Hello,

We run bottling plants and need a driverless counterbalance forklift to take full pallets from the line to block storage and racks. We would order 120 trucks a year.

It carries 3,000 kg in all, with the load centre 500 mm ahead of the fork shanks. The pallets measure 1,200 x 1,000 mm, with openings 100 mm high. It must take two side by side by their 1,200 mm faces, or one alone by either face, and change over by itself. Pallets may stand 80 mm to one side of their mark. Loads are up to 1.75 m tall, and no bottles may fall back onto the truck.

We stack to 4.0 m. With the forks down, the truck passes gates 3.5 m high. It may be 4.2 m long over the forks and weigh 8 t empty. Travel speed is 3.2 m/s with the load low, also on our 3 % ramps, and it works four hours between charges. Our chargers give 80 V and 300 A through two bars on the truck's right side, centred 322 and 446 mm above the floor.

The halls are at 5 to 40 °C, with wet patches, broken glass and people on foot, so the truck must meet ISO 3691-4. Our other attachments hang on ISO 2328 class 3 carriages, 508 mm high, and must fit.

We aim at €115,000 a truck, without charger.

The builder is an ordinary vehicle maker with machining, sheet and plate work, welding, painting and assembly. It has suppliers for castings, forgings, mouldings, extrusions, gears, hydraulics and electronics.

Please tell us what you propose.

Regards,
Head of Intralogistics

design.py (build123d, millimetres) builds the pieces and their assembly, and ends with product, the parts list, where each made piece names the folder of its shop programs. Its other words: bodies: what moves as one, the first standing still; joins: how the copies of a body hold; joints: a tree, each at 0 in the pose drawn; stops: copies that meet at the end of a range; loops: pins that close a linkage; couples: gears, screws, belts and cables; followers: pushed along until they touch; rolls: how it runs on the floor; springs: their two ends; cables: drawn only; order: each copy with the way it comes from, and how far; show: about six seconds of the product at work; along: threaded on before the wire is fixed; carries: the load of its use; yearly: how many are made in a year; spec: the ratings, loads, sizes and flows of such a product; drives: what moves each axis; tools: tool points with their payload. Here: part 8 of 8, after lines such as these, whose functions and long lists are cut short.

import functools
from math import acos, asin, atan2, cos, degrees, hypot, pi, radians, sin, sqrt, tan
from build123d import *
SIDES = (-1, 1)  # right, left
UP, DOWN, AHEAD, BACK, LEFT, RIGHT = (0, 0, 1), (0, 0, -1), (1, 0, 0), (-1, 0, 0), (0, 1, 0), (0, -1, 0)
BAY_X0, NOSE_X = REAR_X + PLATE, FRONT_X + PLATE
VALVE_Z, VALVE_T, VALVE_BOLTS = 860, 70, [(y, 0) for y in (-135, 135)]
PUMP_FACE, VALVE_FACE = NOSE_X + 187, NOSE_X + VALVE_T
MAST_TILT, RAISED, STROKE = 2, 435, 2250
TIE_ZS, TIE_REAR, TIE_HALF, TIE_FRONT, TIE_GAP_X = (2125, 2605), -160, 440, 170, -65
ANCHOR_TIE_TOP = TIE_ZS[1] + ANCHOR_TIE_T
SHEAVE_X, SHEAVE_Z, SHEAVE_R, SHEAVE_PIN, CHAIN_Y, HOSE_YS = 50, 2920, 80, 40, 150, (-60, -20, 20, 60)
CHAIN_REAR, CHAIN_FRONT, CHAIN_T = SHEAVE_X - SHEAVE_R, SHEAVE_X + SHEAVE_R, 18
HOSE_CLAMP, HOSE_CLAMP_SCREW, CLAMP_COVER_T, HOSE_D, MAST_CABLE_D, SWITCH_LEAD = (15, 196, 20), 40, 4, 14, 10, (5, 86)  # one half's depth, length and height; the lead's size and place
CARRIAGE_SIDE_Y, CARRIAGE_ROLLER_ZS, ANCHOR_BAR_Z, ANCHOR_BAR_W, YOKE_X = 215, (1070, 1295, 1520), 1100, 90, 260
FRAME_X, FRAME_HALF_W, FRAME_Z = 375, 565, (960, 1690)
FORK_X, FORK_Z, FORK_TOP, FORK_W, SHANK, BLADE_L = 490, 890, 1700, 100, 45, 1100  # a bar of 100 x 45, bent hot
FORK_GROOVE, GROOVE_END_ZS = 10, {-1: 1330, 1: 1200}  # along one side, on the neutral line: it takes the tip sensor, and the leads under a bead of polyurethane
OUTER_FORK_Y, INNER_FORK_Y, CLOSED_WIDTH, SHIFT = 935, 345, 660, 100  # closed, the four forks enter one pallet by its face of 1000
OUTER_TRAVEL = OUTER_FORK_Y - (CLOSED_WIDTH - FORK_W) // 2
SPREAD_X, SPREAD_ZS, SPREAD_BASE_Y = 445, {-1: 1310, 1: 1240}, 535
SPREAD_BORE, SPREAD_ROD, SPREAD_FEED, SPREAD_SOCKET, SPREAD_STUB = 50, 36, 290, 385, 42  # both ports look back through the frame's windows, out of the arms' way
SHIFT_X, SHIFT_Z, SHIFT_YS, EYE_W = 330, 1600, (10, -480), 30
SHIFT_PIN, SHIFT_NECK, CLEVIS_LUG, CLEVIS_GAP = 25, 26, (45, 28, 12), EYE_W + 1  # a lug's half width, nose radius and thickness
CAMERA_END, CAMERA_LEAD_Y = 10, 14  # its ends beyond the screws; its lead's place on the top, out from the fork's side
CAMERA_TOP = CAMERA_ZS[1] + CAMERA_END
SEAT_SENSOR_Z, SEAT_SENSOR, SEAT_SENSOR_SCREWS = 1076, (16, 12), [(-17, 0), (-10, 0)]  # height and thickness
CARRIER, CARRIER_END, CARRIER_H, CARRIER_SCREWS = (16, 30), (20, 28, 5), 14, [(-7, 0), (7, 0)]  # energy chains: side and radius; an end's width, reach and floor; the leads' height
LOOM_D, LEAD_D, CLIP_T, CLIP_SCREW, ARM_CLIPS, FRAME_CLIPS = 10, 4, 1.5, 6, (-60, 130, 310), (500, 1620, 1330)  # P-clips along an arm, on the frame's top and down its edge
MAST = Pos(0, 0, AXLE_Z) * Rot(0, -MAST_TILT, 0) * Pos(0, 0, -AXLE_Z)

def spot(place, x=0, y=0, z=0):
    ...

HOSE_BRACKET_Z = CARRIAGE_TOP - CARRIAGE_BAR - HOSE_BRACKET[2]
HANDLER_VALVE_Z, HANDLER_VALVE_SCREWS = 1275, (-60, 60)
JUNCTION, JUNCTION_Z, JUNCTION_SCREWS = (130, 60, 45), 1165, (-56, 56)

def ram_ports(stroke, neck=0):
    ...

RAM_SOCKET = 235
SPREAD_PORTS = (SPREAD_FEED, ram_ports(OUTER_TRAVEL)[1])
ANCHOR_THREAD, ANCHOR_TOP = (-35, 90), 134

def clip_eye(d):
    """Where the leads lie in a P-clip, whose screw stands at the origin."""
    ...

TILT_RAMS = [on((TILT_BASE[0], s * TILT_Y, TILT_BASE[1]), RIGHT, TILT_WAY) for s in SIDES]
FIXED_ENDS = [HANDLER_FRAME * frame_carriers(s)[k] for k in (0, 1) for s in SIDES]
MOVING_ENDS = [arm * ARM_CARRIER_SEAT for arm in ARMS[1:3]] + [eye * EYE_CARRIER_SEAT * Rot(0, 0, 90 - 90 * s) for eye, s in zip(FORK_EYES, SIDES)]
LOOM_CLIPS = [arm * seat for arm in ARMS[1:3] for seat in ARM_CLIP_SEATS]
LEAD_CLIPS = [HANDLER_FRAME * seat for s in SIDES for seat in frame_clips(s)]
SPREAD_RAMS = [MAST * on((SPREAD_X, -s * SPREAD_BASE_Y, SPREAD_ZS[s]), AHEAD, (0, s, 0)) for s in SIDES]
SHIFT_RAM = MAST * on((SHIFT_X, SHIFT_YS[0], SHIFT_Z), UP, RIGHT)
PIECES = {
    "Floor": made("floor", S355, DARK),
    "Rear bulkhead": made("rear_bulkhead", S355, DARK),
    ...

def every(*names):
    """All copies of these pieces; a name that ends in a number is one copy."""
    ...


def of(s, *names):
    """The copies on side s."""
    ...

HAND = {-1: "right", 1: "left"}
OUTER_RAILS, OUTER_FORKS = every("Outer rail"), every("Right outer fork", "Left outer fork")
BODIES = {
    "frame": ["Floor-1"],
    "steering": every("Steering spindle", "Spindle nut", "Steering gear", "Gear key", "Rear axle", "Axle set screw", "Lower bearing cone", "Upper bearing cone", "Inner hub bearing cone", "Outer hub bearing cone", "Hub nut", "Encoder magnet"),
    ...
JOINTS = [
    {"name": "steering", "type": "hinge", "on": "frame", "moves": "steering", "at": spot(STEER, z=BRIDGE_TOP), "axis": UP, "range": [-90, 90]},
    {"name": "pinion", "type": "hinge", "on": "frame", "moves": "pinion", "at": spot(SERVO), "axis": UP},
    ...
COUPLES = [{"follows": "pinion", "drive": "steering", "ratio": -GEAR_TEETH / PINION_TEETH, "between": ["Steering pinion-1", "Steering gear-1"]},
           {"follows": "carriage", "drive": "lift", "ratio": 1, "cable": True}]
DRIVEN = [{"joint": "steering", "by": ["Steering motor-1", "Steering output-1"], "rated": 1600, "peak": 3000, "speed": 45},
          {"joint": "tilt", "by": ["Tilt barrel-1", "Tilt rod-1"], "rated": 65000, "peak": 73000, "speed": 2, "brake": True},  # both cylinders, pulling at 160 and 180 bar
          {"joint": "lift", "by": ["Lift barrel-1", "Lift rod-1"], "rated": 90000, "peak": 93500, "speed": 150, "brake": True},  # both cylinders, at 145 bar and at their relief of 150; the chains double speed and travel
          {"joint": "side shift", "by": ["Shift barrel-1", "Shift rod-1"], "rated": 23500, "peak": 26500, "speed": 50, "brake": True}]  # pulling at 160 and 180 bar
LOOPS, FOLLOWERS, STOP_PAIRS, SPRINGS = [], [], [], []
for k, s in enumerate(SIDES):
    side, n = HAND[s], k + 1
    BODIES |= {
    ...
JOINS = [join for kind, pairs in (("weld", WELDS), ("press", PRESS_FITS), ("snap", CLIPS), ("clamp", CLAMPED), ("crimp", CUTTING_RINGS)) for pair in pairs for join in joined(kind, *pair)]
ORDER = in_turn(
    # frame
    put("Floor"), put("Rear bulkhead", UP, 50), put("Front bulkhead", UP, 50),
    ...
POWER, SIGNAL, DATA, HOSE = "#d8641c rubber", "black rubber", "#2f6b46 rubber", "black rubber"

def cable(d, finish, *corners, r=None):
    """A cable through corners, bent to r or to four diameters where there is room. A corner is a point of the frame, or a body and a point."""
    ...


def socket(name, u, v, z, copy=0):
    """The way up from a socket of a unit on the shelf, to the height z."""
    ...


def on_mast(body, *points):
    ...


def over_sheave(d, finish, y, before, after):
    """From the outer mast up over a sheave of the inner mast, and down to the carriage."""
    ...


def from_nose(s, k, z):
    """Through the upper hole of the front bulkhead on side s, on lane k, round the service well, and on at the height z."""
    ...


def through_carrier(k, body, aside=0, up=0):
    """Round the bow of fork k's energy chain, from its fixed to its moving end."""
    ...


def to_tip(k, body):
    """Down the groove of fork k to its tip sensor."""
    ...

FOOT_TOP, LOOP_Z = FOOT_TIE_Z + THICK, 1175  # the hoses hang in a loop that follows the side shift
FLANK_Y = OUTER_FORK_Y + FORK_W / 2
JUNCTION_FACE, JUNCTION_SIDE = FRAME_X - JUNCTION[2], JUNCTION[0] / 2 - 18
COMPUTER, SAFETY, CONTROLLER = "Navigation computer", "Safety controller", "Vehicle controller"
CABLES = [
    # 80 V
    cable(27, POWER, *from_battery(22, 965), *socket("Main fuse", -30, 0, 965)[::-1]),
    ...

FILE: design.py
for k, s in enumerate(SIDES):
    barrel, fork, inner, ram = f"{HAND[s]} tilt barrel", f"{HAND[s]} outer fork", f"{HAND[s]} inner fork", SPREAD_RAMS[k]
    ports = [[(barrel, spot(TILT_RAMS[k], x, up)) for up in (115, 47.5)] for x in (60, 205)]
    CABLES += [cable(12, HOSE, (NOSE_X + 25, s * 150, VALVE_Z - 28), (NOSE_X + 25, s * 280, VALVE_Z - 35), *ports[0]),
               cable(12, HOSE, (VALVE_FACE, s * 105, VALVE_Z + 28), (-275, s * 105, VALVE_Z + 28), (-275, s * 290, VALVE_Z + 35), *ports[1])]
    CABLES += [over_sheave(CHAIN_T, "blackened steel", y, on_mast("mast", *[(CHAIN_REAR, y, TIE_ZS[1] + ANCHOR_TOP + z) for z in (0, 20)]), on_mast("carriage", *[(CHAIN_FRONT, y, ANCHOR_BAR_Z + ANCHOR_TOP + z) for z in (20, 0)]))
               for y in (s * CHAIN_Y - 9, s * CHAIN_Y + 9)]
    # behind the handler's frame: the spread cylinder's hoses and encoder lead
    for x, hand in zip(SPREAD_PORTS, (1, -1)):
        CABLES += [cable(9, HOSE, *on_mast("handler", (FRAME_X - 40, -s * hand * 55, SPREAD_ZS[s])), *[("handler", spot(ram, x, 0, z)) for z in (FRAME_X - 40 - SPREAD_X, -SPREAD_STUB)], r=50)]
    CABLES += [cable(5, DATA, *[("handler", spot(ram, SPREAD_SOCKET, 0, z)) for z in (-40, -85)], *on_mast("handler", *[(FRAME_X - 15, -s * y, JUNCTION_Z - 20) for y in (SPREAD_BASE_Y - SPREAD_SOCKET, JUNCTION_SIDE)]))]
    CABLES += [cable(CARRIER[0], "black plastic", *through_carrier(n, body), r=CARRIER[1]) for n, body in ((k, fork), (k + 2, inner))]
    # through a window, the outer fork's energy chain, the clips on its arm and its groove: the leads of camera, seat sensor and tip sensor
    # the camera's comes down inside the guard onto its top, on the right by way of the groove under the guard's foot; the seat sensor's leaves its back at 45 deg
    into_groove = [(-4, CAMERA_LEAD_Y, GROOVE_END_ZS[s] + 8), (0, -5, GROOVE_END_ZS[s] - 26)]
    to_camera = into_groove[:1] if s > 0 else [*into_groove, (0, -5, CAMERA_TOP + 80), (-4, CAMERA_LEAD_Y, CAMERA_TOP + 30)]
    ways = [[*to_camera, (-4, CAMERA_LEAD_Y, CAMERA_TOP)], [*into_groove, (0, -5, SEAT_SENSOR_Z + 7), (0, 2, SEAT_SENSOR_Z)], into_groove]
    for (d, aside, up), way, end in zip(((6, 0, 2), (LEAD_D, -2, -2), (LEAD_D, 2, -2)), ways, ([], [], to_tip(k, fork))):
        behind, level = FRAME_X - 20 + 3 * aside, JUNCTION_Z + 16 + 3 * up
        CABLES += [cable(d, DATA if d > LEAD_D else SIGNAL, *on_mast("handler", (behind, s * JUNCTION_SIDE, level), (behind, s * 115, level), (FRAME_X + 12, s * 125, HANDLER_VALVE_Z - s * 65)),
                         ("handler", spot(FIXED_ENDS[k], -130, -s * up, CARRIER_H + aside)), *through_carrier(k, fork, aside, up), (fork, spot(MOVING_ENDS[k], -40, -aside, CARRIER_H + s * up)),
                         *[(fork, spot(clip * Pos(*clip_eye(LOOM_D)), aside, y, s * up)) for clip, y in ((LOOM_CLIPS[3 * k], 25), (LOOM_CLIPS[3 * k + 2], -158))],
                         *on_mast(fork, *[(FORK_X + SHANK / 2 + x + up, s * (FLANK_Y + y + aside), z) for x, y, z in way]), *end)]
    # along a window's sill, up the frame's edge and through the inner fork's energy chain: its tip sensor's lead
    top, upper, lower = [clip * Pos(*clip_eye(LEAD_D)) for clip in LEAD_CLIPS[3 * k:3 * k + 3]]
    edge, mouth = FRAME_HALF_W + clip_eye(LEAD_D)[2], s * INNER_FORK_Y - FORK_W / 2 + 2.5
    CABLES += [cable(LEAD_D, SIGNAL, *on_mast("handler", *[(FRAME_X + x, s * y, z) for x, y, z in ((-26, JUNCTION_SIDE, JUNCTION_Z - 5), (-26, 170, JUNCTION_Z - 5), (-8, 210, 1186), (12, 240, 1184), (12, 360, 1184), (29, 395, HANDLER_VALVE_Z - s * 10), (29, edge + 6, HANDLER_VALVE_Z - s * 10))]),
                     *[("handler", p) for p in (spot(lower, y=s * 15), spot(upper, y=-s * (FRAME_Z[1] - FRAME_CLIPS[1] + 12)), spot(top, y=s * 15), spot(top, y=-s * 15), spot(FIXED_ENDS[k + 2], -40, 0, CARRIER_H))],
                     *through_carrier(k + 2, inner), (inner, spot(MOVING_ENDS[k + 2], -47.5, 0, CARRIER_H)),
                     *on_mast(inner, *[(FORK_X - 14, y, FORK_TOP + 16) for y in (INNER_FORK_Y + 47.5, mouth)] * (s > 0), *[(FORK_X + SHANK / 2, mouth, FORK_TOP + z) for z in (16, -40)]), *to_tip(k + 2, inner))]
for x, s in zip(ram_ports(2 * SHIFT, SHIFT_NECK), (1, -1)):  # the shift cylinder's hoses
    CABLES += [cable(9, HOSE, *on_mast("handler", (FRAME_X - 70, s * 12, HANDLER_VALVE_Z + 35), (225, s * 12, HANDLER_VALVE_Z + 35)), *on_mast("carriage", (215, s * 80, HOSE_BRACKET_Z), (215, s * 80, SHIFT_Z + 100)),
                     *[("carriage", spot(SHIFT_RAM, x, 0, up)) for up in (100, 40)])]
CABLES += [  # its encoder's lead, and the selector valve's
    cable(5, DATA, *on_mast("handler", (JUNCTION_FACE, -33, JUNCTION_Z + 14), (290, -33, JUNCTION_Z + 14), (270, -90, 1260)), *on_mast("carriage", (195, -110, 1440), (195, -110, SHIFT_Z + 85)), *[("carriage", spot(SHIFT_RAM, RAM_SOCKET, 0, up)) for up in (85, 40)]),
    cable(5, SIGNAL, *on_mast("handler", (JUNCTION_FACE, 0, JUNCTION_Z + 14), (282, 0, JUNCTION_Z + 14), (282, 0, HANDLER_VALVE_Z - 35), (FRAME_X - 70, 0, HANDLER_VALVE_Z - 35)))]
for y in HOSE_YS:  # two hoses and, between them, the handler's two cables
    s, hose = y / abs(y), abs(y) == max(HOSE_YS)
    if hose:
        start, end = [(VALVE_FACE, y, 865), (-130, y, 865)], [(235, 0.8 * y, LOOP_Z), (235, y / 4, HANDLER_VALVE_Z), (FRAME_X - 70, y / 4, HANDLER_VALVE_Z)]
    else:
        source = socket(SAFETY, 35, 6, 945) if s > 0 else socket(COMPUTER, 45, -10, 915)
        start, end = [*source, *from_nose(s, 2 + 2 * s, source[1][2])[::-1], (-330, s * 180, 940), (-300, y, 880), (-130, y, 880)], [(x, y, JUNCTION_Z - 5) for x in (260, JUNCTION_FACE)]
    CABLES += [over_sheave(HOSE_D if hose else MAST_CABLE_D, HOSE if hose else DATA, y, start + on_mast("mast", (CHAIN_REAR - 15, y, 1100), (CHAIN_REAR, y, 1400), (CHAIN_REAR, y, ANCHOR_TIE_TOP + 10)),
                           on_mast("carriage", (CHAIN_FRONT, y, HOSE_BRACKET_Z + 50), (CHAIN_FRONT, y, HOSE_BRACKET_Z - 30), (CHAIN_FRONT, y, end[0][2])) + on_mast("handler", *end))]

product = {
    "name": "Autonomous counterbalance forklift robot",
    "yearly": 120,
    "pieces": PIECES,
    "bodies": BODIES,
    "joins": JOINS,
    "joints": JOINTS,
    "stops": STOP_PAIRS,
    "loops": LOOPS,
    "couples": COUPLES,
    "followers": FOLLOWERS,
    "springs": SPRINGS,
    "drives": DRIVEN,
    "rolls": {"along": AHEAD, "wheels": [[f"{HAND[s]} {wheel}", of(s, tyre)[0]] for wheel, tyre in (("wheel", "Front tyre"), ("rear wheel", "Rear tyre")) for s in SIDES]},
    "tools": [{"on": "Handler frame-1", "at": spot(MAST, FORK_X + SHANK + 500, 0, FORK_Z + SHANK), "payload_kg": 3000}],  # two pallets at a load centre of 500
    "carries": [{"on": OUTER_FORKS + every("Inner fork"), "newtons": 29400}],
    "cables": CABLES,
    "order": ORDER,
    "show": [{"move": {"lift": -RAISED, "tilt": MAST_TILT, "right outer fork": -OUTER_TRAVEL, "left outer fork": -OUTER_TRAVEL}, "seconds": 1.2},
             {"move": {"right outer fork": 0, "left outer fork": 0, "side shift": 60, "roll": 900}, "seconds": 1.2},
             {"move": {"lift": 900, "tilt": -2, "side shift": 0}, "seconds": 1.8},
             {"move": {"lift": 0, "tilt": 0, "roll": 0}, "seconds": 1.4},
             {"move": {"steering": 60}, "seconds": 0.7}, {"move": {"steering": 0}, "seconds": 0.5}],
    "spec": {"grams": 7000000, "volts": 80, "watts": 7000, "run_hours": 4},
}
